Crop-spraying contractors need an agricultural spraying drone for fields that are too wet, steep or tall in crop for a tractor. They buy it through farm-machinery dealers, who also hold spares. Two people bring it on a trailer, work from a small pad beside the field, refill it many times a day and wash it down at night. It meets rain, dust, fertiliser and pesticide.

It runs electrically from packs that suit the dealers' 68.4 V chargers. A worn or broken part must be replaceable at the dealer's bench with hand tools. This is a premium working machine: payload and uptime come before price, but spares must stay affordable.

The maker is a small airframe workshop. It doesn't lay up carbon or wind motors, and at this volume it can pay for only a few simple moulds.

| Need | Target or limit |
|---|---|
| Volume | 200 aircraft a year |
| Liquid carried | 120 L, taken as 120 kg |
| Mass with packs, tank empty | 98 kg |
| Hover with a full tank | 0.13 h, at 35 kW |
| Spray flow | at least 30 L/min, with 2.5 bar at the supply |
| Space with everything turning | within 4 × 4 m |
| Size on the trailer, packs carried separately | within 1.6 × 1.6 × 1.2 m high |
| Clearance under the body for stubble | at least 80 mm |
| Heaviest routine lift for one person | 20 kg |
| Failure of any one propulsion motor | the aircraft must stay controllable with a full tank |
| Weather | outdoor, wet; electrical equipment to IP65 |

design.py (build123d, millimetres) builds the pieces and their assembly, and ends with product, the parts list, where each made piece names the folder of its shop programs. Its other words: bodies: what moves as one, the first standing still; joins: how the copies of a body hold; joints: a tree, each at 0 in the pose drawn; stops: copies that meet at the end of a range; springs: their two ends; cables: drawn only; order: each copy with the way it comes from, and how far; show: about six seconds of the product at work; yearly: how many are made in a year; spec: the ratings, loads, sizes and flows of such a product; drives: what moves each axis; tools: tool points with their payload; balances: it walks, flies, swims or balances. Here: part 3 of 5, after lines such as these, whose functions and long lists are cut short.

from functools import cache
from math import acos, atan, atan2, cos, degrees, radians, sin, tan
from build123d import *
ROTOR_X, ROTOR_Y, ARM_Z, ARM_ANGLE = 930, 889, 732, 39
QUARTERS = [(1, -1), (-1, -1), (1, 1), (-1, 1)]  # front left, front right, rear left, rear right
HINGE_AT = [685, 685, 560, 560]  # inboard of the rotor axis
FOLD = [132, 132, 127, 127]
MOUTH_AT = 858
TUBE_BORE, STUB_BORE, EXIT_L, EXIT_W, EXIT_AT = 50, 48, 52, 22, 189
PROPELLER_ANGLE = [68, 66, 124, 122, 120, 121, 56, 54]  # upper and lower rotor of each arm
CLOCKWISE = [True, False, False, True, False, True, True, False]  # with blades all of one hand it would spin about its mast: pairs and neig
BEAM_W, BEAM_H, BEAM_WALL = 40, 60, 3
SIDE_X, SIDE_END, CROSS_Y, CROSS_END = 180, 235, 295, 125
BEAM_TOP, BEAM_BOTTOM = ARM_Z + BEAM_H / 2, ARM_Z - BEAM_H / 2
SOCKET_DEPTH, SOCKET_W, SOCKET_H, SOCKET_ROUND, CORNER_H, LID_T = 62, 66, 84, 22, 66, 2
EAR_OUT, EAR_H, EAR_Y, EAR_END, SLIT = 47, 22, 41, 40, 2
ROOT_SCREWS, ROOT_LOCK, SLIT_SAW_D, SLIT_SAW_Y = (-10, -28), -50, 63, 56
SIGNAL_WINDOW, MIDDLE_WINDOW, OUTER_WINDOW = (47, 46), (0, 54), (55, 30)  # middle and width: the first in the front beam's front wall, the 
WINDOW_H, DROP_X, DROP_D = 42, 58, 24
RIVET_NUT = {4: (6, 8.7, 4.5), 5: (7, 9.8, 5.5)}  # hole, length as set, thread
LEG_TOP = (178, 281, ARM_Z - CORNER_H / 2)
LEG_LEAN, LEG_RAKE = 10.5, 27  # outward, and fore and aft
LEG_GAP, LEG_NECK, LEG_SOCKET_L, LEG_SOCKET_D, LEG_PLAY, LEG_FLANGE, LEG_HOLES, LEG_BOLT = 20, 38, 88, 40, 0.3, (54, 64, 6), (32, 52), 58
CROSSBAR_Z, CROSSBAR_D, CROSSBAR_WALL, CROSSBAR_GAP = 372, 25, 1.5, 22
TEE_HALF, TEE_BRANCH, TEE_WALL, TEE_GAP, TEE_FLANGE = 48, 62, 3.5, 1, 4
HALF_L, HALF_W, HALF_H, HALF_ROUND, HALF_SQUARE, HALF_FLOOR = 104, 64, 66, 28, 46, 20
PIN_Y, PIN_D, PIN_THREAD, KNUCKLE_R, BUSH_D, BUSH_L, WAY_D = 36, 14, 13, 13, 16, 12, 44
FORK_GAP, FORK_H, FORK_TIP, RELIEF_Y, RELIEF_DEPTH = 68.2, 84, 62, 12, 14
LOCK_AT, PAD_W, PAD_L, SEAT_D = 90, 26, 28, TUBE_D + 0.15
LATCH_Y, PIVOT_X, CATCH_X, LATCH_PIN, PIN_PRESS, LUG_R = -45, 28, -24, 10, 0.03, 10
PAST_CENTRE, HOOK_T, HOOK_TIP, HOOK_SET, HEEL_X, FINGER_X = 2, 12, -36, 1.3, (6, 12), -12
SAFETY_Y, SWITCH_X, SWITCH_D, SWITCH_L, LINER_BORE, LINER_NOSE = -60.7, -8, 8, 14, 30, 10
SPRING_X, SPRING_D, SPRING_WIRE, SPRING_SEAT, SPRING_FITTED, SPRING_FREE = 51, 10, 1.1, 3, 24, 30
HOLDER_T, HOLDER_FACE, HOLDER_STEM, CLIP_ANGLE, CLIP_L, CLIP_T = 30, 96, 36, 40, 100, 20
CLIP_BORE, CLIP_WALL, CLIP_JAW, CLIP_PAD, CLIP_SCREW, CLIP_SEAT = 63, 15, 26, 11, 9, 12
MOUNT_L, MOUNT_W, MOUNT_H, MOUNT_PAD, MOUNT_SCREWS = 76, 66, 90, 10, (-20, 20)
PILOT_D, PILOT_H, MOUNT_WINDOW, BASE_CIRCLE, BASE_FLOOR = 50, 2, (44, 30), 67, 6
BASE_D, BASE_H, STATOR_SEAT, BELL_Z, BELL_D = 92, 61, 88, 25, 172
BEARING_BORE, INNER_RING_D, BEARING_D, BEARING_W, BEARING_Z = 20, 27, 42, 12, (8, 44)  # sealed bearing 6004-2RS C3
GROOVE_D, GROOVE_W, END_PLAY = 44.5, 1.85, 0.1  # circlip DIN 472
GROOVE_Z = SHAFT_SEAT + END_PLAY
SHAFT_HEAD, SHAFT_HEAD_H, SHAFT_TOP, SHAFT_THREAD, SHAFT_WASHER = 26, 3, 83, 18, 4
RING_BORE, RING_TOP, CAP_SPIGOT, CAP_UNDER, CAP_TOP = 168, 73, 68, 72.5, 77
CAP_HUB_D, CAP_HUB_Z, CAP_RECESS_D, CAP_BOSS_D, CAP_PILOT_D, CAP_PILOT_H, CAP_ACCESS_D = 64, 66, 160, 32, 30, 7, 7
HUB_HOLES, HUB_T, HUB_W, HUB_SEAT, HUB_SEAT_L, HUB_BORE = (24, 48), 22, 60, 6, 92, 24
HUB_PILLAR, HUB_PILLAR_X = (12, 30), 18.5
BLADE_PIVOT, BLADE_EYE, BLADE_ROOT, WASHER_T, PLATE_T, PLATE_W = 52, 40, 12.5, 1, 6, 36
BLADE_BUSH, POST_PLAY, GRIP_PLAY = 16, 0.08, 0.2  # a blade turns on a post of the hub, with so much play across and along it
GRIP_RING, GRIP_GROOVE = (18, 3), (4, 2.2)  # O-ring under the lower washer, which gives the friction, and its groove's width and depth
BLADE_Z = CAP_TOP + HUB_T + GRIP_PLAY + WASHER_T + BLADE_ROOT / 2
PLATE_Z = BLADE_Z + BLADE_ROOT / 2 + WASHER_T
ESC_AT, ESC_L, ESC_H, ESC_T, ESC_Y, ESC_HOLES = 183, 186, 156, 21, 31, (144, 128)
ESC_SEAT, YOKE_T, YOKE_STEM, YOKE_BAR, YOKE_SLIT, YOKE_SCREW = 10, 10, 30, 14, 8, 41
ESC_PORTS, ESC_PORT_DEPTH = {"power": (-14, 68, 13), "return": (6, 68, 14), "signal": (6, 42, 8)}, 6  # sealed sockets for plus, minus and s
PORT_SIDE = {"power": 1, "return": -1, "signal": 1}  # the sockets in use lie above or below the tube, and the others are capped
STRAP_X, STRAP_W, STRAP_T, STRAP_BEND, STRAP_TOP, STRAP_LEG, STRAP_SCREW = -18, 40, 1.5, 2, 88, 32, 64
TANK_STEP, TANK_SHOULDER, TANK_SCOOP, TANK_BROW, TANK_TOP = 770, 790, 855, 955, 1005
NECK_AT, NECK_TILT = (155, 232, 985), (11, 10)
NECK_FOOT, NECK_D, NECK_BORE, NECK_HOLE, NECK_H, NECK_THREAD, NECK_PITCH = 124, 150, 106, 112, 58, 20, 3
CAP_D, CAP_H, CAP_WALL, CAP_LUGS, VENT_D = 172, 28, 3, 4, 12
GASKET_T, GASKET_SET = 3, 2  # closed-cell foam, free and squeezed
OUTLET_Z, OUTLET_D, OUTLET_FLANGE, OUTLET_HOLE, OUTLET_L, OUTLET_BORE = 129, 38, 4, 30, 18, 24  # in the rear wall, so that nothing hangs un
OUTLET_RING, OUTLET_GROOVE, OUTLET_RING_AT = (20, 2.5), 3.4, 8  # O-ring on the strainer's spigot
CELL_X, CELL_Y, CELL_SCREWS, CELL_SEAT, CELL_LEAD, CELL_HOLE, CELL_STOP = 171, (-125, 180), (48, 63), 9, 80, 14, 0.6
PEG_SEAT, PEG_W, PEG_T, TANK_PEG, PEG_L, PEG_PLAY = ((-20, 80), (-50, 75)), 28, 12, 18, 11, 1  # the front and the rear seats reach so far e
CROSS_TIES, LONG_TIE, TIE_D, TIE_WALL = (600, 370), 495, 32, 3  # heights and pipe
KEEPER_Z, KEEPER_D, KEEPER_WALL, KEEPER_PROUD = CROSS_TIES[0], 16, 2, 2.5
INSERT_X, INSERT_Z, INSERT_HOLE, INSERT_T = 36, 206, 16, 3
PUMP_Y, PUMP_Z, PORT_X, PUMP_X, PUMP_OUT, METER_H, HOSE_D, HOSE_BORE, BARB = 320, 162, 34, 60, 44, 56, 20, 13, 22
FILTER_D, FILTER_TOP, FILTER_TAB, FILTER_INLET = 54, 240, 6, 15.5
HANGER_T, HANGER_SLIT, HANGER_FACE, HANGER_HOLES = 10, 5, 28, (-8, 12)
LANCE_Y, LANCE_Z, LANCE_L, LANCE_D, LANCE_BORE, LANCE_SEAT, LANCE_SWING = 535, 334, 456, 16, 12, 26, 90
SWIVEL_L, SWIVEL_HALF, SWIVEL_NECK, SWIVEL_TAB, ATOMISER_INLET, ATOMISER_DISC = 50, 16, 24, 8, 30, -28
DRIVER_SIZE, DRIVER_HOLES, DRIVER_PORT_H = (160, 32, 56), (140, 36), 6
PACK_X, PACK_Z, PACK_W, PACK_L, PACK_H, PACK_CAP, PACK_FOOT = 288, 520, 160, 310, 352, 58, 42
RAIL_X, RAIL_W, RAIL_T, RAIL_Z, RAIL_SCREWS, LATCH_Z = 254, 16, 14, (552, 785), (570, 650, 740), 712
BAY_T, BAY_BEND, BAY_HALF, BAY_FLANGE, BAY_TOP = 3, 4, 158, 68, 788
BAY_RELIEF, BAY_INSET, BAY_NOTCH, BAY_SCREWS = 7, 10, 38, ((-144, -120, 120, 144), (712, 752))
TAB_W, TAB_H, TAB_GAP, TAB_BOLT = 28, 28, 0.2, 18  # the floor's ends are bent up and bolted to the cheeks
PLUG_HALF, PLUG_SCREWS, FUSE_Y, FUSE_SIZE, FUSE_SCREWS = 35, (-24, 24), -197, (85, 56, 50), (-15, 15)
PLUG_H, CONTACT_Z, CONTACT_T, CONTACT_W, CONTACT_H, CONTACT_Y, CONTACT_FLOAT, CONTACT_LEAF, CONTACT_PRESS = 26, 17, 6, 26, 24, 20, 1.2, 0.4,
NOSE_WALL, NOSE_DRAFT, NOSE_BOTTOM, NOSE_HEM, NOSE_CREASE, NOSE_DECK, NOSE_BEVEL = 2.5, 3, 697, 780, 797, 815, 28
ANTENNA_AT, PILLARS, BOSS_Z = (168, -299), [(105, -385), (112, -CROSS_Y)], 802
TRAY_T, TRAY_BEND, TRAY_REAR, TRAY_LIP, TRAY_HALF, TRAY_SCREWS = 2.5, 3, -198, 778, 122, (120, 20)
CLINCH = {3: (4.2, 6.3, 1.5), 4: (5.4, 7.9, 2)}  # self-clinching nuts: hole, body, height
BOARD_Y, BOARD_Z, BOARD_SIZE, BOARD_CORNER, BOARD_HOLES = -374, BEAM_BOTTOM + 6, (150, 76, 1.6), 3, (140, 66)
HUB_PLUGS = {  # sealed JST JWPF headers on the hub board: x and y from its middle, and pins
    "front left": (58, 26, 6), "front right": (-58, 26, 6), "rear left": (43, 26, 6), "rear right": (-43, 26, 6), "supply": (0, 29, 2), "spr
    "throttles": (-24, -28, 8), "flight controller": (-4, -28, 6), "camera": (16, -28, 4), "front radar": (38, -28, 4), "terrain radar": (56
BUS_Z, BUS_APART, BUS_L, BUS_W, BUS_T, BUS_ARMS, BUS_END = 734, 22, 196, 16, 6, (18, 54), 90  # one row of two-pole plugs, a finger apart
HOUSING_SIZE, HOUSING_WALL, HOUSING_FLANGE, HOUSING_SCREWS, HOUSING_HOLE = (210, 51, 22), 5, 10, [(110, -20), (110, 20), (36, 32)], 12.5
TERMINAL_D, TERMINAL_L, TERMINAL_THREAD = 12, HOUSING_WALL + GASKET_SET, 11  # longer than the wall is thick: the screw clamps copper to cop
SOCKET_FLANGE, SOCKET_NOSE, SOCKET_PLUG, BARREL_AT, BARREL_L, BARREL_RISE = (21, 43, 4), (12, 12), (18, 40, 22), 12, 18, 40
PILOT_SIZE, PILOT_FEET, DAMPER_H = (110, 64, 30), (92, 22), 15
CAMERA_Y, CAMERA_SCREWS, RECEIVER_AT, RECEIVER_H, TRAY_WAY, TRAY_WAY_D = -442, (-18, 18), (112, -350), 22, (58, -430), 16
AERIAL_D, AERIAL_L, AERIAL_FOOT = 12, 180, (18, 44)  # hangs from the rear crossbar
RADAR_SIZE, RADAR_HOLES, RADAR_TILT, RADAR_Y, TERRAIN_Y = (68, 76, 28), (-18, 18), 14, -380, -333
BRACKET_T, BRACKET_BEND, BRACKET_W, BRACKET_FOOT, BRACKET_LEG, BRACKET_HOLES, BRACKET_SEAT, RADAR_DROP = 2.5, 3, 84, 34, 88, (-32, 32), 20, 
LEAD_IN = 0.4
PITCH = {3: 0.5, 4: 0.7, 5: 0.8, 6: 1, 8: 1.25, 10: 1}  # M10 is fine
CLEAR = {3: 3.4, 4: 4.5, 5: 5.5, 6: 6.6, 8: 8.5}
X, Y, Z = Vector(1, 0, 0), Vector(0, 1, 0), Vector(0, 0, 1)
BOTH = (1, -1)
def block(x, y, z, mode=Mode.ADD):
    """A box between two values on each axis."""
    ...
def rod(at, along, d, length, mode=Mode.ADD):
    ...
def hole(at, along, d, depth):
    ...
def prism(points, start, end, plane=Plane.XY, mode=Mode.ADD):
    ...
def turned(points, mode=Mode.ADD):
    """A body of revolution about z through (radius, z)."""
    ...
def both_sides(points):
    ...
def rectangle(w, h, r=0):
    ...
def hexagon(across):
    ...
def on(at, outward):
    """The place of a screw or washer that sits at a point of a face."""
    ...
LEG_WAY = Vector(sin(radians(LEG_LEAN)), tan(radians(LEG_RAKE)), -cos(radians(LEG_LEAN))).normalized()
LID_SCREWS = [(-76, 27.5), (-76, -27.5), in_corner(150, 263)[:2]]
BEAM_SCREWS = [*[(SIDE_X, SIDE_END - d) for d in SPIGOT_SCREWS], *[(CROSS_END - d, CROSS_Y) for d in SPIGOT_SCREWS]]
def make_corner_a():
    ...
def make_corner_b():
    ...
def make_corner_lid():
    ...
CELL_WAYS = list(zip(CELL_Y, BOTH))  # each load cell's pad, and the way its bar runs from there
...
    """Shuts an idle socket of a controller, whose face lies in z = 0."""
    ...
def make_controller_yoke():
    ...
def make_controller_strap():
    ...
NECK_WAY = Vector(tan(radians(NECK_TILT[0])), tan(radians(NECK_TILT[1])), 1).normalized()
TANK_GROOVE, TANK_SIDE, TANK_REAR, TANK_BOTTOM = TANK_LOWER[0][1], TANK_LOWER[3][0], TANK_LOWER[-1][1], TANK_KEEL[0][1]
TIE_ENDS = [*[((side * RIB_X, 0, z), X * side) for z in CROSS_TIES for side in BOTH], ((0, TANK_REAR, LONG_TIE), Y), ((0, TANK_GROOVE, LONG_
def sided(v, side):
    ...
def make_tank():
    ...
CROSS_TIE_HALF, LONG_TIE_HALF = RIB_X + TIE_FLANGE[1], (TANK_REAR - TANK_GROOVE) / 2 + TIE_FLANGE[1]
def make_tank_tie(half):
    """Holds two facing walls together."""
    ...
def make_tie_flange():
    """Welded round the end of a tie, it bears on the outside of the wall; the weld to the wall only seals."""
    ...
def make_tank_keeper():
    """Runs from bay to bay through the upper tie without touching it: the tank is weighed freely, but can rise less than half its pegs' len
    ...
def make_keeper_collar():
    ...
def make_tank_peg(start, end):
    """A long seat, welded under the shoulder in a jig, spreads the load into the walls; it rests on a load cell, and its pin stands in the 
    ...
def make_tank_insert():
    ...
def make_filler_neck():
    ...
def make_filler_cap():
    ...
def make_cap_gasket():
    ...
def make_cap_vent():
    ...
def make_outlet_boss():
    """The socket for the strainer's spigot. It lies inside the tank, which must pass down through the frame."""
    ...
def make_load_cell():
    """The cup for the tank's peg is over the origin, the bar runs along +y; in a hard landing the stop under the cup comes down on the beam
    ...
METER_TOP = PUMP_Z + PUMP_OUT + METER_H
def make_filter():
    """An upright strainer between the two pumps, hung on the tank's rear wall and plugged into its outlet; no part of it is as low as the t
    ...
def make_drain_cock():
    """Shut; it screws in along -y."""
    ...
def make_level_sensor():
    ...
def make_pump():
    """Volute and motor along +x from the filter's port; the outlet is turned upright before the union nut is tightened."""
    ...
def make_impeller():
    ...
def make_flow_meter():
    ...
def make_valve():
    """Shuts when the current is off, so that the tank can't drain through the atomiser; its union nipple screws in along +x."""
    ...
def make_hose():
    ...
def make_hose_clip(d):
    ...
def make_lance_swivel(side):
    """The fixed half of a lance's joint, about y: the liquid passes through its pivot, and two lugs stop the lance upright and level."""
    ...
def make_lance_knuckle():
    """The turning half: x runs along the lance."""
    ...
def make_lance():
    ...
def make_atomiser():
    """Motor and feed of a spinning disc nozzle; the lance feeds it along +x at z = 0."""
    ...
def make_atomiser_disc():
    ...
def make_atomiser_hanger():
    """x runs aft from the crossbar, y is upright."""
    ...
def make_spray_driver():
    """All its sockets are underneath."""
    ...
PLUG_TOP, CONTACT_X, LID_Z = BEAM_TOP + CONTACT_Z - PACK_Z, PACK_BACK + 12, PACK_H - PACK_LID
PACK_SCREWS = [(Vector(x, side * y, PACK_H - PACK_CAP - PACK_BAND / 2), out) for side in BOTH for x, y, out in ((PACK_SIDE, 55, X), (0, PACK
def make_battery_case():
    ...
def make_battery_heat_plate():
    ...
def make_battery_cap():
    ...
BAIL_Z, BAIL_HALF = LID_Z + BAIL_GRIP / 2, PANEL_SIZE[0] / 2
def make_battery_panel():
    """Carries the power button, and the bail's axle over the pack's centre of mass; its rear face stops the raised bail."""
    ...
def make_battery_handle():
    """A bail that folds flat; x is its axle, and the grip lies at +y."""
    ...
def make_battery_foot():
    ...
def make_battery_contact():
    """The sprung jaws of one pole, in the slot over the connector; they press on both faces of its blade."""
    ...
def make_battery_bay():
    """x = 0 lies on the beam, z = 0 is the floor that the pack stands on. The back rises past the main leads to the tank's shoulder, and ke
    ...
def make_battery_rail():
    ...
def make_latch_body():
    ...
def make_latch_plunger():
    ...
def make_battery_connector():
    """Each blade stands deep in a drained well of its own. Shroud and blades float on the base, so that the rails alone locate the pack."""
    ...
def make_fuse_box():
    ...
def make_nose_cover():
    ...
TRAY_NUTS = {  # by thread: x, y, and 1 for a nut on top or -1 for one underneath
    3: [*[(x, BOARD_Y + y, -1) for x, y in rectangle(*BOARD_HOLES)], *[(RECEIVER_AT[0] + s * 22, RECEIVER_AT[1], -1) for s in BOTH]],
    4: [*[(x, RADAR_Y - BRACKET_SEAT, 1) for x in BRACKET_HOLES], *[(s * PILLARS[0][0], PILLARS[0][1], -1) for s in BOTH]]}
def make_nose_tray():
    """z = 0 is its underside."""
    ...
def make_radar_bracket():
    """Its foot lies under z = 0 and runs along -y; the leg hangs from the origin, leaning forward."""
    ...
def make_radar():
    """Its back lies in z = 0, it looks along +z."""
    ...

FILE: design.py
@cache
def make_camera():
    """It stands on z = 0 and looks along -y."""
    with BuildPart() as camera:
        block((-26, 26), (-14, 8), (0, 24))
        prism([(x, z + 20, r) for x, z, r in rectangle(72, 36, 16)], 8, 48, Plane.XZ)
        chamfer(camera.edges().group_by(Axis.Y)[0], 3)
        for x, d in ((0, 18), (-22, 9), (22, 9)):
            hole((x, -48, 20), Y, d, 2)  # lens and two lamps
        for x in CAMERA_SCREWS:
            hole((x, 0, 0), Z, 4, 9)
    return camera.part


@cache
def make_antenna():
    with BuildPart() as antenna:
        turned([(0, -10), (6, -10), (6, 0), (24, 0), (24, 6), (21, 8), (21, 13), (18, 15), (18, 50), (21, 52), (21, 60, 2), (0, 60)])
    return antenna.part


@cache
def make_link_aerial():
    """Its clamp lies about x; it hangs clear of the frame, where it sees astern, to both sides and down."""
    with BuildPart() as aerial:
        rod((-10, 0, 0), X, CROSSBAR_D + 8, 20)
        rod((0, 0, 0), -Z, *AERIAL_FOOT)
        turned([(0, -AERIAL_L), (AERIAL_D / 2, -AERIAL_L, 4), (AERIAL_D / 2, 0), (0, 0)])
        hole((-10, 0, 0), X, CROSSBAR_D, 20)
    return aerial.part


@cache
def make_flight_controller():
    w, d, h = PILOT_SIZE
    with BuildPart() as pilot:
        prism(rectangle(w, d - 22, 5), 0, 3)
        prism(rectangle(w - 34, d, 5), 0, h - 8)
        for x in range(-30, 31, 6):
            block((x - 1, x + 1), (4 - d / 2, d / 2 - 4), (0, h))
        for x, y in rectangle(*PILOT_FEET):
            hole((x, y, 0), Z, CLEAR[4], 3)
    return pilot.part


@cache
def make_damper():
    with BuildPart() as damper:
        rod((0, 0, 0), Z, 15, DAMPER_H)
        rod((0, 0, 0), -Z, 4, 10)
        hole((0, 0, DAMPER_H), -Z, 4, 6)
    return damper.part


@cache
def make_receiver():
    with BuildPart() as receiver:
        prism(rectangle(54, 14, 4), 0, 3)
        prism(rectangle(34, 52, 4), 0, RECEIVER_H)
        for side in BOTH:
            hole((side * 22, 0, 0), Z, CLEAR[3], 3)
    return receiver.part


@cache
def make_hub_board():
    with BuildPart() as board:
        prism(rectangle(*BOARD_SIZE[:2], BOARD_CORNER), 0, BOARD_SIZE[2])
        for x, y in rectangle(*BOARD_HOLES):
            hole((x, y, 0), Z, 3.2, BOARD_SIZE[2])
        for x, y, pins in HUB_PLUGS.values():
            hole((x - 3.5, y - pins / 2 - 1.45, 0) if pins > 4 else (x - 1.5, y - pins - 1.05, 0), Z, 1.15, BOARD_SIZE[2])  # the header's peg
    return board.part


BUS_PORTS = [side * x for x in (*BUS_ARMS, BUS_END) for side in BOTH]
BUS_ROWS = (-BUS_APART / 2, BUS_APART / 2)  # minus below, plus above
BUS_FLOOR = HOUSING_SIZE[2] - HOUSING_WALL


@cache
def make_bus_bar():
    with BuildPart() as bar:
        prism(rectangle(BUS_L, BUS_W, 4.5), 0, BUS_T)
        for x in BUS_PORTS:
            hole((x, 0, 0), Z, CLEAR[6], BUS_T)
    return bar.part


@cache
def make_bus_housing():
    """A channel for each bar, shut by the tray's lip and a foam pad at z = 0; the sockets stand on its front."""
    w, h, d = HOUSING_SIZE
    end, top = HOUSING_SCREWS[0][0] + 6, HOUSING_SCREWS[-1][1] + 6
    with BuildPart() as housing:
        prism(both_sides([(end, -h / 2 - 2.5, 4), (end, top, 8)]), 0, HOUSING_FLANGE)
        prism(rectangle(w, h, 6), HOUSING_FLANGE, d)
        prism(rectangle(w, h, 6), 0, GASKET_SET, mode=Mode.SUBTRACT)
        for row in BUS_ROWS:
            prism([(x, y + row, r) for x, y, r in rectangle(BUS_L + 2, BUS_W + 1, 4.5)], 0, BUS_FLOOR, mode=Mode.SUBTRACT)
            for x in BUS_PORTS:
                hole((x, row, d), -Z, HOUSING_HOLE, HOUSING_WALL)
        for x, y in both_sides(HOUSING_SCREWS):
            hole((x, y, 0), Z, 4, HOUSING_FLANGE)
    return housing.part


@cache
def make_bus_gasket():
    with BuildPart() as gasket:
        prism(rectangle(HOUSING_SIZE[0] - 1, HOUSING_SIZE[1] - 1, 6), 0, GASKET_T)
    return gasket.part


@cache
def make_socket_gasket():
    with BuildPart() as gasket:
        prism(rectangle(*SOCKET_FLANGE[:2], 10), 0, GASKET_T)
        for row in BUS_ROWS:
            hole((0, row, 0), Z, TERMINAL_D + 0.2, GASKET_T)
    return gasket.part


def terminal(y):
    """The copper post that passes gasket and wall; the screw through the bar draws its end onto the bar."""
    rod((0, y, 0), -Z, TERMINAL_D, TERMINAL_L)
    hole((0, y, -TERMINAL_L), Z, 6, TERMINAL_THREAD)


@cache
def make_power_socket():
    with BuildPart() as socket:
        prism(rectangle(*SOCKET_FLANGE[:2], 10), 0, SOCKET_FLANGE[2])
        for row in BUS_ROWS:
            rod((0, row, SOCKET_FLANGE[2]), Z, *SOCKET_NOSE)
            terminal(row)
    return socket.part


@cache
def make_power_plug():
    """Both poles of one arm. It is gripped by its flanks, and the tab that frees its lock is on top."""
    w, h, long = SOCKET_PLUG
    with BuildPart() as plug:
        prism(rectangle(w, h, 8), 0, long)
        block((-4, 4), (h / 2 - 2, h / 2 + 3), (2, long - 4))
        for row in BUS_ROWS:
            hole((0, row, 0), Z, *SOCKET_NOSE)
    return plug.part


@cache
def make_battery_terminal():
    """Crimped and moulded onto a main lead, which leaves along x; it stays bolted to its bar."""
    with BuildPart() as post:
        rod((0, 0, 0), Z, SOCKET_FLANGE[0], SOCKET_FLANGE[2])
        rod((0, 0, 0), Z, 16, BARREL_AT + 9)
        rod((0, 0, BARREL_AT), X, 15, BARREL_L)
        terminal(0)
    return post.part


@cache
def make_edge_grommet(w, h):
    with BuildPart() as grommet:
        prism(rectangle(w, h, 8), 0, BEAM_WALL)
        for z in (-1, BEAM_WALL):
            prism(rectangle(w + 2, h + 2, 9), z, z + 1)
        prism(rectangle(w - 2, h - 2, 7), -1, BEAM_WALL + 1, mode=Mode.SUBTRACT)
    return grommet.part


@cache
def make_grommet(d, panel):
    with BuildPart() as grommet:
        r = d / 2
        turned([(r - 2, -1.5), (r, -1.5), (r + 0.8, 0), (r, 0), (r, panel), (r + 2, panel), (r + 2, panel + 1.5), (r - 2, panel + 1.5)])
    return grommet.part


# ---------------------------------------------------------------- standard parts

def key_socket(top, across, depth):
    prism(hexagon(across), top - depth, top, mode=Mode.SUBTRACT)


@cache
def make_cap_screw(d, length):
    head = {3: 5.5, 4: 7, 5: 8.5, 6: 10, 8: 13}[d]
    with BuildPart() as screw:
        turned([(0, -length), (d / 2 - 0.4, -length), (d / 2, 0.4 - length), (d / 2, 0), (head / 2, 0), (head / 2, 0.9 * d), (head / 2 - 0.1 * d, d), (0, d)])
        key_socket(d, {3: 2.5, 4: 3, 5: 4, 6: 5, 8: 6}[d], 0.55 * d)
    return screw.part


@cache
def make_button_screw(d, length):
    head, high = {3: 5.7, 4: 7.6, 5: 9.5, 6: 10.5, 8: 14}[d], 0.55 * d
    with BuildPart() as screw:
        turned([(0, -length), (d / 2 - 0.4, -length), (d / 2, 0.4 - length), (d / 2, 0), (head / 2, 0), (head / 2, 0.2 * high), (0.42 * head, 0.6 * high), (0.26 * head, high), (0, high)])
        key_socket(high, {3: 2, 4: 2.5, 5: 3, 6: 4, 8: 5}[d], 0.33 * d)
    return screw.part


@cache
def make_bay_screw():
    """z = 0 is the underside of its captive washer."""
    with BuildPart() as screw:
        add(Pos(0, 0, 1.2) * make_button_screw(5, 14))
        rod((0, 0, 0), Z, 15, 1.2)
    return screw.part


@cache
def make_set_screw(d, length):
    with BuildPart() as screw:
        turned([(0, -length), (d / 2 - 0.6, -length), (d / 2, 0.6 - length), (d / 2, 0), (0, 0)])
        key_socket(0, d / 2, 0.55 * d)
    return screw.part


@cache
def make_o_ring(bore, cord):
    with BuildPart() as ring:
        Torus((bore + cord) / 2, cord / 2)
    return ring.part


@cache
def make_nut(d, across, high, collar=0):
    with BuildPart() as nut:
        prism(hexagon(across), 0, high)
        if collar:
            rod((0, 0, high), Z, across - 0.5, collar)
        hole((0, 0, 0), Z, d, high + collar)
    return nut.part


@cache
def make_rivet_nut(d):
    # As set, flush in its countersink; the collar that folds out behind the wall is left off
    body, length, thread_length = RIVET_NUT[d]
    with BuildPart() as nut:
        turned([(d / 2 + 0.3, 0), (body / 2 + LEAD_IN, 0), (body / 2, -LEAD_IN), (body / 2, -length), (d / 2, -length), (d / 2, thread_length - length), (d / 2 + 0.3, thread_length - length)])
    return nut.part


@cache
def make_clinch_nut(d):
    shank, body, high = CLINCH[d]
    with BuildPart() as nut:
        turned([(d / 2, -0.9), (shank / 2, -0.9), (shank / 2, 0), (body / 2, 0), (body / 2, high), (d / 2, high)])
    return nut.part


@cache
def make_lug_screw():
    """z = 0 is the underside of its captive washer."""
    with BuildPart() as screw:
        add(Pos(0, 0, 1.5) * make_cap_screw(6, 16))
        rod((0, 0, 0), Z, 12, 1.5)
    return screw.part


@cache
def make_ring(bore, outside, thick):
    with BuildPart() as ring:
        rod((0, 0, 0), Z, outside, thick)
        hole((0, 0, 0), Z, bore, thick)
    return ring.part


@cache
def make_bearing_outer():
    with BuildPart() as ring:
        r, w = BEARING_D / 2, BEARING_W
        turned([(13.5, 0.3), (17.5, 0.3), (17.5, 0), (r - 0.6, 0), (r, 0.6), (r, w - 0.6), (r - 0.6, w), (17.5, w), (17.5, w - 0.3), (13.5, w - 0.3)])
    return ring.part


@cache
def make_circlip():
    with BuildPart() as clip:
        add(make_ring(36, GROOVE_D, 1.75))
        block((-3.5, 3.5), (-GROOVE_D, 0), (0, 2), Mode.SUBTRACT)
    return clip.part


@cache
def make_bush():
    with BuildPart() as bush:
        turned([(PIN_D / 2, 1 - BUSH_L), (BUSH_D / 2, 1 - BUSH_L), (BUSH_D / 2, 0), (BUSH_D / 2 + 3, 0), (BUSH_D / 2 + 3, 1), (PIN_D / 2, 1)])
    return bush.part


@cache
def make_dowel(d, length):
    with BuildPart() as pin:
        turned([(0, 0), (d / 2 - 0.8, 0), (d / 2, 1), (d / 2, length - 1), (d / 2 - 0.8, length), (0, length)])
    return pin.part


@cache
def make_standoff(d, across, high, stud, deep):
    with BuildPart() as post:
        prism(hexagon(across), 0, high)
        rod((0, 0, 0), -Z, d, stud)
        hole((0, 0, high), -Z, d, deep)
    return post.part


# ---------------------------------------------------------------- where everything sits

def at(frame, *p):
    return (frame * Pos(*p)).position


def way(frame, v):
    return at(frame, *v) - frame.position


def each(frames, *places):
    return [frame * place for frame in frames for place in places]


FLIP = Rot(180, 0, 0)
HEADING = [degrees(atan2(sy * sin(radians(ARM_ANGLE)), sx * cos(radians(ARM_ANGLE)))) for sx, sy in QUARTERS]
HAND = [-sx * sy for sx, sy in QUARTERS]
ARMS = [Pos(sx * ROTOR_X, sy * ROTOR_Y, ARM_Z) * Rot(0, 0, a) for (sx, sy), a in zip(QUARTERS, HEADING)]
MOUTHS = each(ARMS, Pos(-MOUTH_AT, 0, 0))
HINGES = [arm * Pos(-d, 0, 0) * Rot(90 - 90 * hand, 0, 0) for arm, d, hand in zip(ARMS, HINGE_AT, HAND)]
HOLDERS = [hinge * Pos(holder_at(fold), 0, 0) for hinge, fold in zip(HINGES, FOLD)]
CLIPS = each(HOLDERS, Pos(0, HOLDER_FACE, 0) * Rot(0, 0, CLIP_ANGLE) * Rot(90, 0, 0))
CONTROLLERS = each(ARMS, Pos(-ESC_AT, ESC_Y, 0), FLIP * Pos(-ESC_AT, ESC_Y, 0))
SPLITTERS = {port: each(ARMS, Rot(90 - 90 * PORT_SIDE[port], 0, 0) * Pos(x - ESC_AT, 0, z)) for port, (x, z, _) in ESC_PORTS.items()}  # plus above, minus below
SOCKET_CAPS = {port: [controller * on((x, 0, -BOTH[j % 2] * PORT_SIDE[port] * z), -Y) for j, controller in enumerate(CONTROLLERS)] for port, (x, z, _) in ESC_PORTS.items()}
YOKES = each(ARMS, *[Location(Plane.YZ.offset(side * ESC_HOLES[0] / 2 - ESC_AT)) for side in BOTH])
MOTORS = each(ARMS, Pos(0, 0, MOUNT_H / 2), FLIP * Pos(0, 0, MOUNT_H / 2))
ROTORS = [motor * Rot(0, 0, BOTH[j % 2] * (PROPELLER_ANGLE[j] - HEADING[j // 2])) for j, motor in enumerate(MOTORS)]
PIVOTS = each(ROTORS, Pos(BLADE_PIVOT, 0, 0), Pos(-BLADE_PIVOT, 0, 0))
BLADES = [Pos(at(pivot, 0, 0, BLADE_Z)) * Rot(0, 0, PROPELLER_ANGLE[k // 2] + 180 * (k % 2)) for k, pivot in enumerate(PIVOTS)]
SOCKETS = [Pos(sx * LEG_TOP[0], sy * LEG_TOP[1], LEG_TOP[2]) * Rot(0, 0, degrees(atan2(sy * LEG_WAY.Y, sx * LEG_WAY.X))) for sx, sy in QUARTERS]

SKIDS = [Location(Plane((side * LEG_TOP[0], 0, LEG_TOP[2]), Y, (cos(radians(LEG_LEAN)), 0, side * sin(radians(LEG_LEAN))))) for side in BOTH]
TEES = [Location(Plane((sx * TEE_AT.X, sy * TEE_AT.Y, TEE_AT.Z), X * -sx, (X * -sx).cross(Vector(0, -sy * LEG_WAY.Y, -LEG_WAY.Z)))) for sx, sy in QUARTERS]
TEE_OUT = [1 if way(tee, Z).Z > 0 else -1 for tee in TEES]
SIDES = [Rot(0, 0, 0), Rot(0, 0, 180)]  # left and right
PACKS = each(SIDES, Pos(PACK_X, 0, PACK_Z))
BAYS = each(SIDES, Pos(SIDE_X + BEAM_W / 2, 0, PACK_Z))
RAILS = [side * Pos(RAIL_X, 0, 0) * end * Pos(0, BAY_HALF, 0) for side in SIDES for end in SIDES]
BAILS = each(PACKS, Pos(0, 0, BAIL_Z))
PLUGS = each(SIDES, Pos(SIDE_X, 0, BEAM_TOP))
LATCHES = [on((side * RAIL_X, BAY_HALF + BAY_T, LATCH_Z), Y) for side in BOTH]
FUSES = [Pos(0, FUSE_Y, 0) * plug for plug in PLUGS]
CELLS = [Pos(side * CELL_X, y, BEAM_TOP) * Rot(0, 0, 90 - 90 * run) for side in BOTH for y, run in CELL_WAYS]
NECKS = [on(sided(NECK_AT, side), sided(NECK_WAY, side)) for side in BOTH]
CAP_SEAT = NECK_H + GASKET_SET
OUTLET = on((0, TANK_REAR, OUTLET_Z), Y)
FILTER = Pos(0, PUMP_Y, PUMP_Z)
INSERTS = [on((side * INSERT_X, TANK_REAR, INSERT_Z), Y) for side in BOTH]
SAFETIES = [on(at(hinge, CATCH_X, SAFETY_Y, 0) + Z * HALF_H / 2, Z) for hinge in HINGES]
PUMPS = [FILTER * side * Pos(PORT_X, 0, 0) for side in SIDES]
SWIVELS = [Pos(side * PUMP_X, LANCE_Y, LANCE_Z) for side in BOTH]
LANCES = [swivel * side * Rot(0, -LANCE_SWING, 0) for swivel, side in zip(SWIVELS, SIDES)]  # stowed upright behind the tank; swung out, they hold the atomisers in the wash of the rear rotors
ATOMISERS = each(LANCES, Pos(LANCE_L, 0, 0))
HANGERS = [Location(Plane((side * PUMP_X, TEE_AT.Y, CROSSBAR_Z), Y, X)) for side in BOTH]
FRONT_BEAM, REAR_BEAM = Pos(0, -CROSS_Y, ARM_Z), Pos(0, CROSS_Y, ARM_Z)
LEFT_BEAM, RIGHT_BEAM = [Pos(side * SIDE_X, 0, ARM_Z) * Rot(0, 0, 90) for side in BOTH]
BEAMS = [("Left beam-1", LEFT_BEAM, LEFT_NUTS), ("Right beam-1", RIGHT_BEAM, RIGHT_NUTS), ("Front beam-1", FRONT_BEAM, FRONT_NUTS), ("Rear beam-1", REAR_BEAM, REAR_NUTS)]
BEAM_NUTS = {size: [(beam, frame * on(p, out)) for beam, frame, nuts in BEAMS for d, p, out in nuts if d == size] for size in RIVET_NUT}
TRAY_Z = BEAM_BOTTOM - TRAY_T
CLINCH_NUTS = {d: [Pos(x, y, BEAM_BOTTOM) if side > 0 else Pos(x, y, TRAY_Z) * FLIP for x, y, side in nuts] for d, nuts in TRAY_NUTS.items()}
BRACKETS = [Pos(0, RADAR_Y, TRAY_Z), Pos(0, CROSS_Y - BRACKET_SEAT, BEAM_BOTTOM) * SIDES[1]]
RADAR_BACKS = each(BRACKETS, Rot(90 - RADAR_TILT, 0, 0) * Pos(0, -RADAR_DROP, 0))
RADARS = [*each(RADAR_BACKS, Pos(0, 0, BRACKET_T)), Pos(0, TERRAIN_Y, TRAY_Z) * FLIP]
HOUSING = Location(Plane((0, TRAY_REAR - TRAY_T, BUS_Z), X, -Y))
BUS_SEATS = [HOUSING * Pos(x, 0, HOUSING_SIZE[2]) for x in BUS_PORTS]
ARM_SOCKETS = each(BUS_SEATS[:4], Pos(0, 0, GASKET_SET))
TERMINALS = [seat * Pos(0, row, GASKET_SET) * Rot(0, 0, 90 - side * (90 - BARREL_RISE)) for seat, side in zip(BUS_SEATS[4:], BOTH) for row in BUS_ROWS]
AERIAL = Pos(0, TEE_AT.Y, CROSSBAR_Z)
WINDOW_WALLS = {side: FRONT_BEAM * Pos(0, side * (BEAM_W - BEAM_WALL) / 2 + BEAM_WALL / 2, 0) * Rot(90, 0, 0) for side in BOTH}
DRIVER = Pos(0, CROSS_Y + BEAM_W / 2, ARM_Z)
PILOT = Pos(0, -CROSS_Y, BEAM_TOP + DAMPER_H)

cap, button, ring = make_cap_screw, make_button_screw, make_ring


def placed(part, frames, *places):
    return [where * part for where in (each(frames, *places) if places else frames)]


if __name__ == "__main__":
    assembly = Compound(children=[
        *placed(make_corner_a(), MOUTHS[1:3]),  # Frame corner A
        *placed(make_corner_b(), MOUTHS[::3]),  # Frame corner B
        *placed(make_corner_lid(), [m * Pos(0, 0, CORNER_H / 2 + LID_T / 2) * Rot(90 + 90 * h, 0, 0) for m, h in zip(MOUTHS, HAND)]),  # Corner lid
        *placed(button(4, 10), [m * Pos(x, -h * y, CORNER_H / 2 + LID_T) for m, h in zip(MOUTHS, HAND) for x, y in LID_SCREWS]),  # Lid screw
        LEFT_BEAM * make_left_beam(),  # Left beam-1
        RIGHT_BEAM * make_right_beam(),  # Right beam-1
        FRONT_BEAM * make_front_beam(),  # Front beam-1
        REAR_BEAM * make_rear_beam(),  # Rear beam-1
        *placed(make_rivet_nut(4), [place for _, place in BEAM_NUTS[4]]),  # Rivet nut M4
        *placed(make_rivet_nut(5), [place for _, place in BEAM_NUTS[5]]),  # Rivet nut M5
        *placed(cap(6, 12), [Pos(sx * x, sy * y, BEAM_BOTTOM) * FLIP for sx, sy in QUARTERS for x, y in BEAM_SCREWS]),  # Beam screw, thread lock
        *placed(make_edge_grommet(SIGNAL_WINDOW[1], WINDOW_H), [WINDOW_WALLS[-1] * Pos(side * SIGNAL_WINDOW[0], 0, 0) for side in BOTH]),  # Edge grommet
        WINDOW_WALLS[1] * make_edge_grommet(MIDDLE_WINDOW[1], WINDOW_H),  # Middle grommet-1
        *placed(make_edge_grommet(OUTER_WINDOW[1], WINDOW_H), [WINDOW_WALLS[1] * Pos(side * OUTER_WINDOW[0], 0, 0) for side in BOTH]),  # Outer grommet
        *placed(make_grommet(DROP_D, BEAM_WALL), [Pos(side * DROP_X, CROSS_Y, BEAM_BOTTOM + BEAM_WALL) * FLIP for side in BOTH]),  # Drop grommet
        *placed(make_leg_socket(), SOCKETS),  # Leg socket
        *placed(cap(6, 14), SOCKETS, *[Pos(x, y, -LEG_FLANGE[2]) * FLIP for x, y in rectangle(*LEG_HOLES)]),  # Leg socket screw
        SKIDS[0] * make_left_skid(),  # Left skid-1
        SKIDS[1] * make_right_skid(),  # Right skid-1
        *placed(cap(5, 45), SOCKETS, on(SOCKET_WAY * LEG_BOLT + Y * (LEG_SOCKET_D / 2 - 1), Y)),  # Leg bolt
        *placed(make_nut(5, 8, 4.7, 1.5), SOCKETS, on(SOCKET_WAY * LEG_BOLT - Y * (LEG_SOCKET_D / 2 - 1), -Y)),  # Leg nut
        *placed(make_crossbar(), [Location(Plane((0, at(tee, 0, 0, 0).Y, CROSSBAR_Z), X, way(tee, Z))) for tee in TEES[::2]]),  # Crossbar
        *placed(make_tee_half(), TEES),  # Tee clamp A
        *placed(make_tee_mate(), TEES, FLIP),  # Tee clamp B
        *placed(cap(4, 16), [t * on(p + Z * s * (TEE_GAP / 2 + TEE_FLANGE), Z * s) for t, s in zip(TEES, TEE_OUT) for p in TEE_SCREWS]),  # Tee screw
        *placed(make_nut(4, 7, 3.2, 1.8), [t * on(p - Z * s * (TEE_GAP / 2 + TEE_FLANGE), Z * -s) for t, s in zip(TEES, TEE_OUT) for p in TEE_SCREWS]),  # Tee nut
        *placed(make_stub_tube(HINGE_AT[0]), ARMS[:2]),  # Front stub tube
        *placed(make_stub_tube(HINGE_AT[2]), ARMS[2:]),  # Rear stub tube
        *placed(cap(6, 22), [m * Pos(x, -h * EAR_Y, EAR_H / 2) for m, h in zip(MOUTHS, HAND) for x in ROOT_SCREWS]),  # Root clamp screw
        *placed(cap(6, 20), MOUTHS, Pos(ROOT_LOCK, 0, SOCKET_H / 2)),  # Root lock screw
        *placed(make_clip_holder(), HOLDERS),  # Clip holder
        *placed(cap(5, 55), HOLDERS, Pos(0, 2 - EAR_Y, EAR_H)),  # Holder bolt
        *placed(make_nut(5, 8, 4.7, 1.5), HOLDERS, Pos(0, 2 - EAR_Y, -EAR_H) * FLIP),  # Holder nut
        *placed(make_arm_clip(), CLIPS),  # Arm clip
        *placed(make_clip_pad(), CLIPS, *[on((CLIP_L + CLIP_PAD, side * CLIP_BORE / 2, 0), Y * side) for side in BOTH]),  # Clip pad
        *placed(cap(5, 22), CLIPS, *[on((CLIP_SEAT, side * CLIP_SCREW, 0), X) for side in BOTH]),  # Clip screw
        *placed(make_inner_hinge_half(), HINGES),  # Inner hinge half
        *placed(make_bush(), HINGES, Pos(0, PIN_Y, HALF_H / 2), Pos(0, PIN_Y, -HALF_H / 2) * FLIP),  # Hinge bush
        *placed(make_dowel(LATCH_PIN, 65), HINGES, Pos(CATCH_X, LATCH_Y, -32.5)),  # Catch pin
        *placed(button(6, 10), HINGES, Pos(-LOCK_AT, 0, HALF_H / 2), Pos(-LOCK_AT, 0, -HALF_H / 2) * FLIP),  # Stub lock screw
        *placed(make_inner_liner(), HINGES, Location(Plane((0, 0, 0), Z, X))),  # Inner cable liner
        *placed(make_lock_switch(), HINGES, on((SWITCH_X, -HALF_W / 2, 0), -Y)),  # Arm lock switch
        *placed(make_latch_body(), SAFETIES),  # Safety pin body
        *placed(make_latch_plunger(), SAFETIES),  # Safety pin
        *placed(make_outer_hinge_half(), HINGES),  # Outer hinge half
        *placed(make_outer_liner(), HINGES, on((0, 0, 0), X)),  # Outer cable liner
        *placed(make_hinge_pin(), HINGES, Pos(0, PIN_Y, FORK_H / 2)),  # Hinge pin
        *placed(ring(6.4, 18, 1.6), HINGES, Pos(0, PIN_Y, -FORK_H / 2) * FLIP),  # Hinge washer
        *placed(button(6, 12), HINGES, Pos(0, PIN_Y, -FORK_H / 2 - 1.6) * FLIP),  # Hinge screw, thread lock
        *placed(make_dowel(LATCH_PIN, 65), HINGES, Pos(PIVOT_X, LATCH_Y, -32.5)),  # Lever pin
        *placed(make_latch_lever(), HINGES),  # Latch lever
        *placed(make_set_screw(8, HOOK_T), HINGES, on(HOOK_FACE + HOOK_WAY * HOOK_T, HOOK_WAY)),  # Hook screw, thread lock
        *placed(make_latch_spring(), HINGES, on((SPRING_X, SPRING_SEAT - HALF_W / 2, 0), -Y)),  # Latch spring
        *placed(cap(6, 12), HINGES, Pos(LOCK_AT, 0, FORK_H / 2 - 6), Pos(LOCK_AT, 0, 6 - FORK_H / 2) * FLIP),  # Arm lock screw
        *placed(button(6, 8), HINGES, on((LOCK_AT, -HALF_W / 2, 0), -Y)),  # Arm side screw
        *placed(make_arm_tube(HINGE_AT[0]), ARMS[:2]),  # Front arm tube
        *placed(make_arm_tube(HINGE_AT[2]), ARMS[2:]),  # Rear arm tube
        *placed(make_tube_grommet(), ARMS, Pos(-EXIT_AT, 0, 0), Pos(-EXIT_AT, 0, 0) * FLIP),  # Tube grommet
        *placed(make_controller_yoke(), YOKES),  # Controller yoke
        *placed(cap(5, 30), YOKES, on((YOKE_STEM / 2, YOKE_SCREW, 0), X)),  # Yoke screw
        *placed(make_controller(), CONTROLLERS),  # Speed controller
        *placed(cap(4, 20), CONTROLLERS, *[on((x, ESC_SEAT, z), Y) for x, z in rectangle(*ESC_HOLES)]),  # Controller screw
        *placed(make_splitter("power"), SPLITTERS["power"]),  # Power splitter
        *placed(make_splitter("return"), SPLITTERS["return"]),  # Return splitter
        *placed(make_splitter("signal"), SPLITTERS["signal"]),  # Signal splitter
        *placed(make_socket_cap("power"), SOCKET_CAPS["power"]),  # Power sealing cap
        *placed(make_socket_cap("return"), SOCKET_CAPS["return"]),  # Return sealing cap
        *placed(make_socket_cap("signal"), SOCKET_CAPS["signal"]),  # Signal sealing cap
        *placed(make_controller_strap(), ARMS, *[side * Pos(STRAP_X - ESC_AT, 0, STRAP_TOP) for side in (Pos(), FLIP)]),  # Controller strap
        *placed(button(4, 10), CONTROLLERS, *[on((STRAP_X, ESC_T + STRAP_T, side * STRAP_SCREW), Y) for side in BOTH]),  # Strap screw
        *placed(make_motor_mount(), ARMS),  # Motor mount
        *placed(cap(6, 22), ARMS, *[Pos(x, EAR_Y, EAR_H / 2) for x in MOUNT_SCREWS]),  # Mount clamp screw
        *placed(button(6, 10), ARMS, on((0, -MOUNT_W / 2, 0), -Y)),  # Mount lock screw
        *placed(make_motor_base(), MOTORS),  # Motor base
        *placed(cap(6, 16), MOTORS, *[Pos(x, y, BASE_FLOOR) for x, y in BASE_SCREWS]),  # Motor base screw, thread lock
        *placed(make_winding_guard(), MOTORS, Pos(0, 0, BELL_Z)),  # Winding guard
        *placed(make_stator(), MOTORS),  # Motor stator
        *placed(make_winding(), MOTORS),  # Motor winding
        *placed(make_bearing_outer(), MOTORS, *[Pos(0, 0, z) for z in BEARING_Z]),  # Bearing outer ring
        *placed(ring(BEARING_BORE, INNER_RING_D, BEARING_W), MOTORS, *[Pos(0, 0, z) for z in BEARING_Z]),  # Bearing inner ring
        *placed(make_bearing_spacer(*OUTER_SPACER), MOTORS, Pos(0, 0, BEARING_Z[0] + BEARING_W)),  # Bearing spacer
        *placed(make_bearing_spacer(*INNER_SPACER), MOTORS, Pos(0, 0, BEARING_Z[0] + BEARING_W)),  # Inner bearing spacer
        *placed(make_circlip(), MOTORS, Pos(0, 0, GROOVE_Z)),  # Bearing circlip
        *placed(make_motor_shaft(), ROTORS),  # Motor shaft
        *placed(make_key(), ROTORS, Location(KEYWAY)),  # Shaft key
        *placed(make_rotor_cap(), ROTORS),  # Rotor cap
        *placed(make_magnet_ring(), ROTORS),  # Motor rotor ring
        *placed(ring(8.4, 23, SHAFT_WASHER), ROTORS, Pos(0, 0, CAP_TOP + CAP_PILOT_H)),  # Shaft washer
        *placed(button(8, 20), ROTORS, Pos(0, 0, CAP_TOP + CAP_PILOT_H + SHAFT_WASHER)),  # Shaft screw, thread lock
        *placed(make_propeller_hub(), ROTORS, Pos(0, 0, CAP_TOP)),  # Propeller hub
        *placed(cap(6, 16), ROTORS, *[Pos(x, y, CAP_TOP + HUB_SEAT) for x, y in rectangle(*HUB_HOLES)]),  # Hub screw, thread lock
        *placed(make_o_ring(*GRIP_RING), PIVOTS, Pos(0, 0, CAP_TOP + HUB_T - GRIP_GROOVE[1] + GRIP_RING[1] / 2)),  # Blade friction ring
        *placed(ring(BLADE_BUSH + 0.2, BLADE_EYE, WASHER_T), PIVOTS, Pos(0, 0, CAP_TOP + HUB_T + GRIP_PLAY), Pos(0, 0, PLATE_Z - WASHER_T)),  # Blade washer
        *placed(make_blade(-1), [b for k, b in enumerate(BLADES) if CLOCKWISE[k // 2]]),  # Propeller blade CW
        *placed(make_blade(1), [b for k, b in enumerate(BLADES) if not CLOCKWISE[k // 2]]),  # Propeller blade CCW
        *placed(make_clamp_plate(), ROTORS, Pos(0, 0, PLATE_Z)),  # Blade clamp plate
        *placed(button(6, 16), ROTORS, *[Pos(side * HUB_PILLAR_X, 0, PLATE_Z + PLATE_T) for side in BOTH]),  # Plate screw, thread lock
        *placed(cap(8, 35), PIVOTS, Pos(0, 0, PLATE_Z + PLATE_T)),  # Blade bolt
        *placed(make_battery_bay(), BAYS),  # Battery bay
        *placed(make_bay_screw(), BAYS, *[on((BAY_T, y, z - PACK_Z), X) for y in BAY_SCREWS[0] for z in BAY_SCREWS[1]]),  # Bay screw, thread lock
        *placed(button(5, 16), RAILS, on((0, 2 * BAY_T + TAB_GAP, PACK_Z + TAB_BOLT), Y)),  # Bay corner bolt
        *placed(make_nut(5, 8, 4.7, 1.5), RAILS, on((0, 0, PACK_Z + TAB_BOLT), -Y)),  # Bay corner nut
        *placed(make_battery_rail(), RAILS, Pos(0, 0, RAIL_Z[0])),  # Battery rail
        *placed(button(4, 14), RAILS, *[on((0, BAY_T, z), Y) for z in RAIL_SCREWS]),  # Rail screw
        *placed(make_battery_connector(), PLUGS),  # Battery connector
        *placed(cap(5, 25), [*each(PLUGS, *[Pos(0, y, 14) for y in PLUG_SCREWS]), *each(FUSES, *[Pos(0, y, 14) for y in FUSE_SCREWS])]),  # Connector screw
        *placed(make_fuse_box(), FUSES),  # Fuse box
        *placed(make_battery_case(), PACKS),  # Battery case
        *placed(make_battery_cap(), PACKS),  # Battery top
        *placed(make_battery_panel(), PACKS),  # Battery panel
        *placed(make_battery_handle(), BAILS),  # Battery handle
        *placed(make_battery_foot(), PACKS),  # Battery foot
        *placed(make_battery_heat_plate(), PACKS),  # Battery heat plate
        *placed(make_battery_contact(), PACKS, *[Pos(CONTACT_X, side * CONTACT_Y, PLUG_TOP) for side in BOTH]),  # Battery contact
        *placed(button(4, 8), PACKS, *[on(p, out) for p, out in PACK_SCREWS]),  # Battery screw
        *placed(make_latch_body(), LATCHES),  # Battery latch body
        *placed(make_latch_plunger(), LATCHES),  # Battery latch plunger
        *placed(make_load_cell(), CELLS),  # Load cell
        *placed(cap(5, 20), CELLS, *[Pos(0, y, CELL_SEAT) for y in CELL_SCREWS]),  # Load cell screw
        *placed(make_grommet(CELL_HOLE, BEAM_WALL), CELLS, Pos(0, CELL_LEAD, -BEAM_WALL)),  # Beam grommet
        Pos() * make_tank(),  # Tank-1
        *placed(make_tank_peg(*PEG_SEAT[0]), CELLS[::2], Pos(0, 0, TANK_SHOULDER - BEAM_TOP)),  # Front tank peg
        *placed(make_tank_peg(*PEG_SEAT[1]), CELLS[1::2], Pos(0, 0, TANK_SHOULDER - BEAM_TOP)),  # Rear tank peg
        *placed(make_tank_tie(CROSS_TIE_HALF), [Pos(0, 0, z) for z in CROSS_TIES]),  # Tank tie
        Pos(0, (TANK_REAR + TANK_GROOVE) / 2, LONG_TIE) * Rot(0, 0, 90) * make_tank_tie(LONG_TIE_HALF),  # Long tank tie-1
        *placed(make_tie_flange(), [on(*end) for end in TIE_ENDS]),  # Tie flange
        Pos(0, 0, KEEPER_Z) * make_tank_keeper(),  # Tank keeper-1
        *placed(make_keeper_collar(), BAYS, on((0, 0, KEEPER_Z - PACK_Z), -X)),  # Keeper collar
        *placed(make_tank_insert(), INSERTS),  # Tank insert
        *placed(make_filler_neck(), NECKS),  # Filler neck
        *placed(make_cap_gasket(), NECKS, Pos(0, 0, NECK_H)),  # Cap gasket
        *placed(make_filler_cap(), NECKS, Pos(0, 0, CAP_SEAT)),  # Filler cap
        *placed(make_cap_vent(), NECKS, Pos(0, 0, CAP_SEAT + CAP_WALL)),  # Cap vent
        OUTLET * make_outlet_boss(),  # Outlet boss-1
        OUTLET * Pos(0, 0, OUTLET_FLANGE - OUTLET_RING_AT) * make_o_ring(*OUTLET_RING),  # Outlet ring-1
        FILTER * make_filter(),  # Suction filter-1
        *placed(cap(6, 16), INSERTS, Pos(0, 0, INSERT_T + FILTER_TAB)),  # Filter screw
        Pos(0, PUMP_Y + PORT_X, OUTLET_Z) * Rot(0, 90, 0) * make_drain_cock(),  # Drain cock-1
        FILTER * on((0, PORT_X, 0), Y) * make_level_sensor(),  # Level sensor-1
        *placed(make_pump(), PUMPS),  # Pump
        *placed(make_impeller(), PUMPS),  # Pump impeller
        *placed(make_flow_meter(), PUMPS, Pos(PUMP_X - PORT_X, 0, PUMP_OUT)),  # Flow meter
        *placed(make_hose(), [Pos(side * PUMP_X, 0, 0) for side in BOTH]),  # Hose
        *placed(make_hose_clip(HOSE_D), [Pos(side * PUMP_X, 0, 0) for side in BOTH], Pos(0, PUMP_Y, METER_TOP + 7), Pos(0, LANCE_Y - SWIVEL_L - 7, LANCE_Z) * Rot(90, 0, 180)),  # Hose clip
        *placed(make_atomiser_hanger(), HANGERS),  # Atomiser hanger
        *placed(cap(4, 25), HANGERS, on((-24.5, 12, 0), Y)),  # Hanger screw
        SWIVELS[0] * make_lance_swivel(1),  # Left lance swivel-1
        SWIVELS[1] * make_lance_swivel(-1),  # Right lance swivel-1
        LANCES[0] * make_lance_knuckle(),  # Left lance knuckle-1
        LANCES[1] * make_lance_knuckle(),  # Right lance knuckle-1
        *placed(make_lance(), LANCES),  # Lance
        *placed(make_valve(), ATOMISERS, Pos(-ATOMISER_INLET, 0, 0)),  # Shut-off valve
        *placed(make_atomiser(), ATOMISERS),  # Atomiser
        *placed(make_atomiser_disc(), ATOMISERS),  # Atomiser disc
        *placed(cap(4, 16), [hanger * on((HANGER_FACE - 6, y, side * (HANGER_T / 2 + SWIVEL_TAB)), Z * side) for hanger, side in zip(HANGERS, BOTH) for y in HANGER_HOLES]),  # Atomiser screw
        DRIVER * make_spray_driver(),  # Spray driver-1
        *placed(button(4, 14), [DRIVER], *[on((x, 4, z), Y) for x, z in rectangle(*DRIVER_HOLES)]),  # Driver screw, thread lock
        Pos(0, 0, TRAY_Z) * make_nose_tray(),  # Nose tray-1
        *placed(make_clinch_nut(3), CLINCH_NUTS[3]),  # Clinch nut M3
        *placed(make_clinch_nut(4), CLINCH_NUTS[4]),  # Clinch nut M4
        *placed(button(5, 12), [Pos(x, y - CROSS_Y, TRAY_Z) * FLIP for x, y in rectangle(*TRAY_SCREWS)]),  # Tray screw, thread lock
        Pos(*TRAY_WAY, TRAY_Z) * make_grommet(TRAY_WAY_D, TRAY_T),  # Tray grommet-1
        *placed(make_radar_bracket(), BRACKETS),  # Radar bracket
        *placed(button(4, 8), BRACKETS[:1], *[Pos(x, -BRACKET_SEAT, -BRACKET_T) * FLIP for x in BRACKET_HOLES]),  # Front bracket screw, thread lock

        *placed(button(4, 12), BRACKETS[1:], *[Pos(x, -BRACKET_SEAT, -BRACKET_T) * FLIP for x in BRACKET_HOLES]),  # Rear bracket screw, thread lock
        *placed(make_radar(), RADARS),  # Radar
        *placed(button(4, 10), [*RADAR_BACKS, RADARS[2] * Pos(0, 0, -TRAY_T)], *[Pos(x, 0, 0) * FLIP for x in RADAR_HOLES]),  # Radar screw
        Pos(0, CAMERA_Y, BEAM_BOTTOM) * make_camera(),  # Camera-1
        *placed(button(4, 10), [Pos(x, CAMERA_Y, TRAY_Z) * FLIP for x in CAMERA_SCREWS]),  # Camera screw
        *placed(make_standoff(3, 5.5, 6, 6, 4.5), [Pos(x, BOARD_Y + y, BEAM_BOTTOM) for x, y in rectangle(*BOARD_HOLES)]),  # Board standoff
        Pos(0, BOARD_Y, BOARD_Z) * make_hub_board(),  # Hub board-1
        *placed(button(3, 5), [Pos(x, BOARD_Y + y, BOARD_Z + BOARD_SIZE[2]) for x, y in rectangle(*BOARD_HOLES)]),  # Board screw
        Pos(*RECEIVER_AT, BEAM_BOTTOM) * make_receiver(),  # Receiver-1
        *placed(button(3, 8), [Pos(RECEIVER_AT[0] + side * 22, RECEIVER_AT[1], BEAM_BOTTOM + 3) for side in BOTH]),  # Receiver screw
        AERIAL * make_link_aerial(),  # Link aerial-1
        HOUSING * make_bus_housing(),  # Bus housing-1
        HOUSING * make_bus_gasket(),  # Bus gasket-1
        *placed(button(4, 12), [HOUSING], *[Pos(x, y, -TRAY_T) * FLIP for x, y in both_sides(HOUSING_SCREWS)]),  # Housing screw
        HOUSING * Pos(0, BUS_ROWS[0], BUS_FLOOR - BUS_T) * make_bus_bar(),  # Minus bus bar-1
        HOUSING * Pos(0, BUS_ROWS[1], BUS_FLOOR - BUS_T) * make_bus_bar(),  # Plus bus bar-1
        *placed(make_socket_gasket(), BUS_SEATS),  # Socket gasket
        *placed(make_power_socket(), ARM_SOCKETS),  # Power socket
        *placed(make_power_plug(), ARM_SOCKETS, Pos(0, 0, SOCKET_FLANGE[2])),  # Arm plug
        *placed(make_battery_terminal(), TERMINALS),  # Battery terminal
        *placed(make_lug_screw(), [HOUSING], *[Pos(x, row, BUS_FLOOR - BUS_T) * FLIP for row in BUS_ROWS for x in BUS_PORTS]),  # Lug screw
        *placed(make_damper(), [PILOT], *[Pos(x, y, -DAMPER_H) for x, y in rectangle(*PILOT_FEET)]),  # Damper
        PILOT * make_flight_controller(),  # Flight controller-1
        *placed(button(4, 8), [PILOT], *[Pos(x, y, 3) for x, y in rectangle(*PILOT_FEET)]),  # Damper screw, thread lock
        *placed(make_standoff(4, 7, BOSS_Z - BEAM_BOTTOM, 6, 10), [Pos(side * PILLARS[0][0], PILLARS[0][1], BEAM_BOTTOM) for side in BOTH]),  # Long pillar
        *placed(make_standoff(4, 7, BOSS_Z - BEAM_TOP, 10, 10), [Pos(side * PILLARS[1][0], PILLARS[1][1], BEAM_TOP) for side in BOTH]),  # Short pillar
        Pos() * make_nose_cover(),  # Nose cover-1
        *placed(button(4, 20), [Pos(side * x, y, NOSE_DECK) for x, y in PILLARS for side in BOTH]),  # Cover screw
        *placed(make_antenna(), [Pos(side * ANTENNA_AT[0], ANTENNA_AT[1], NOSE_DECK) for side in BOTH]),  # Antenna
        *placed(make_nut(12, 16, 4), [Pos(side * ANTENNA_AT[0], ANTENNA_AT[1], NOSE_DECK - NOSE_WALL) * FLIP for side in BOTH]),  # Antenna nut
    ])


# ---------------------------------------------------------------- the product

def made(folder, material, finish, **more):
    return {"folder": folder, "material": material, "finish": finish, **more}


def unit(name, material, finish, grams, *threads, **more):
    return {"bought": name, "material": material, "finish": finish, "grams": grams, **({"threads": list(threads)} if threads else {}), **more}


def thread(male, d, start, end, pitch=None):
    return {"male": male, "d": d, "pitch": pitch or PITCH[d], "from": list(start), "to": list(end)}


def standoff(name, material, finish, grams, d, high, stud, deep):
    return unit(name, material, finish, grams, thread(True, d, (0, 0, 0), (0, 0, -stud)), thread(False, d, (0, 0, high), (0, 0, high - deep)))


# Every screw that goes into metal without a lock nut or spring washer is set with thread lock; only the most shaken say so in their names
def standard(size, *names, finish="stainless steel"):
    return {name: {"bought": size, "material": "stainless steel A2-70", "finish": finish} for name in names}


ALLOY, SHEET, BLACK, NYLON = "aluminium 6061-T6", "aluminium 5052-H32", "#202020 anodised", "PA6-GF30"
MOTOR = "frameless outrunner motor 159 x 25, 36N42P, 45 rpm/V, 68.4 V, 26 N m, 5 kW, sensorless, windings potted in resin"
PACK = "smart lithium battery 18S 68.4 V 35 Ah 2394 Wh with BMS protection, thermistor, precharge and power switch"
PUMP = "magnetic drive impeller pump 17.5 L/min, 2.5 bar, with union nut and brushless motor 68 V 150 W"
ATOMISER = "centrifugal nozzle with brushless motor 68 V 500 W, 6500 to 14000 rpm"
BEARING = "BEARING 6004"
PLUNGER = "index plunger M10x1, pin 5, travel 5, no rest position"
PROPELLER = "blade of a folding carbon fibre propeller 63 x 20 inch, 2500 rpm, root 12.5 with PTFE-lined steel bush 16, "
SWIVEL = "folding joint for a 16 mm spray lance with swivel passage, FKM seals, 10 bar, locks at 0 and 90 degrees, "
POWER_PLUG = "keyed locking two-pole power connector, 12 mm contacts, 100 V 350 A, 700 A for 60 s, IP67, "
POWER_TEE = "one-pole plug-in tee for 25 mm2, 100 V, 350 A in, 2 x 200 A out, locking, IP67, "
STUB_TUBE = " with a bonded sleeve 48 x 42 x 120, outer ply of glass, ground to h8, drilled"

pieces = {
    "Frame corner A": made("corner_a", ALLOY, BLACK),
    "Frame corner B": made("corner_b", ALLOY, BLACK),
    "Corner lid": made("corner_lid", SHEET, BLACK),
    "Left beam": made("left_beam", ALLOY, BLACK),
    "Right beam": made("right_beam", ALLOY, BLACK),
    "Front beam": made("front_beam", ALLOY, BLACK),
    "Rear beam": made("rear_beam", ALLOY, BLACK),
    "Leg socket": made("leg_socket", ALLOY, BLACK),
    "Left skid": made("left_skid", ALLOY, BLACK),
    "Right skid": made("right_skid", ALLOY, BLACK),
    "Crossbar": made("crossbar", ALLOY, BLACK),
    "Tee clamp A": made("tee_clamp_a", NYLON, "black plastic"),
    "Tee clamp B": made("tee_clamp_b", NYLON, "black plastic"),
    "Clip holder": made("clip_holder", "PA6", "black plastic"),
    "Arm clip": made("arm_clip", "PA6", "black plastic"),
    "Inner hinge half": made("inner_hinge_half", ALLOY, BLACK),
    "Outer hinge half": made("outer_hinge_half", ALLOY, BLACK),
    "Hinge pin": made("hinge_pin", "alloy steel 42CrMo4", "nickel"),
    "Latch lever": made("latch_lever", "aluminium 7075-T6", BLACK),
    "Latch spring": made("latch_spring", "stainless steel 304", "stainless steel"),
    "Controller yoke": made("controller_yoke", ALLOY, BLACK),
    "Controller strap": made("controller_strap", SHEET, "#383838 anodised"),
    "Motor mount": made("motor_mount", ALLOY, BLACK),
    "Motor base": made("motor_base", ALLOY, BLACK),
    "Winding guard": made("winding_guard", SHEET, BLACK),
    "Bearing spacer": made("bearing_spacer", ALLOY, "aluminium"),
    "Inner bearing spacer": made("inner_spacer", ALLOY, "aluminium"),
    "Motor shaft": made("motor_shaft", "stainless steel 303", "stainless steel"),
    "Rotor cap": made("rotor_cap", ALLOY, BLACK),
    "Propeller hub": made("propeller_hub", ALLOY, BLACK),
    "Blade clamp plate": made("clamp_plate", ALLOY, BLACK),
    "Battery bay": made("battery_bay", SHEET, BLACK),
    "Battery rail": made("battery_rail", "acetal (POM)", "black plastic"),
    "Tank": made("tank", "HDPE", "white plastic"),
    "Filler neck": made("filler_neck", "HDPE", "white plastic", threads=[thread(True, NECK_D, (0, 0, NECK_H), (0, 0, NECK_H - NECK_THREAD), NECK_PITCH)]),
    "Filler cap": made("filler_cap", "PP", "black plastic", threads=[thread(False, NECK_D, (0, 0, CAP_WALL + 4 - CAP_H), (0, 0, 0), NECK_PITCH)]),
    "Cap gasket": made("cap_gasket", "foam", "black rubber"),
    "Front tank peg": made("front_peg", "HDPE", "white plastic"),
    "Rear tank peg": made("rear_peg", "HDPE", "white plastic"),
    "Tank tie": made("tank_tie", "HDPE", "white plastic"),
    "Long tank tie": made("long_tie", "HDPE", "white plastic"),
    "Tie flange": made("tie_flange", "HDPE", "white plastic"),
    "Tank keeper": made("tank_keeper", ALLOY, BLACK),
    "Outlet boss": made("outlet_boss", "HDPE", "white plastic"),
    "Atomiser hanger": made("atomiser_hanger", ALLOY, BLACK),
    "Nose tray": made("nose_tray", SHEET, BLACK),
    "Nose cover": made("nose_cover", "ABS", "#b4b6b8 paint"),
    "Radar bracket": made("radar_bracket", SHEET, BLACK),
    "Hub board": made("hub_board", "FR4", "green"),
    "Minus bus bar": made("bus_bar", "copper", "tin"),
    "Plus bus bar": made("bus_bar", "copper", "tin"),
    "Bus housing": made("bus_housing", "phenolic laminate", "black plastic"),
    "Bus gasket": made("bus_gasket", "foam", "black rubber"),
    "Socket gasket": made("socket_gasket", "foam", "black rubber"),
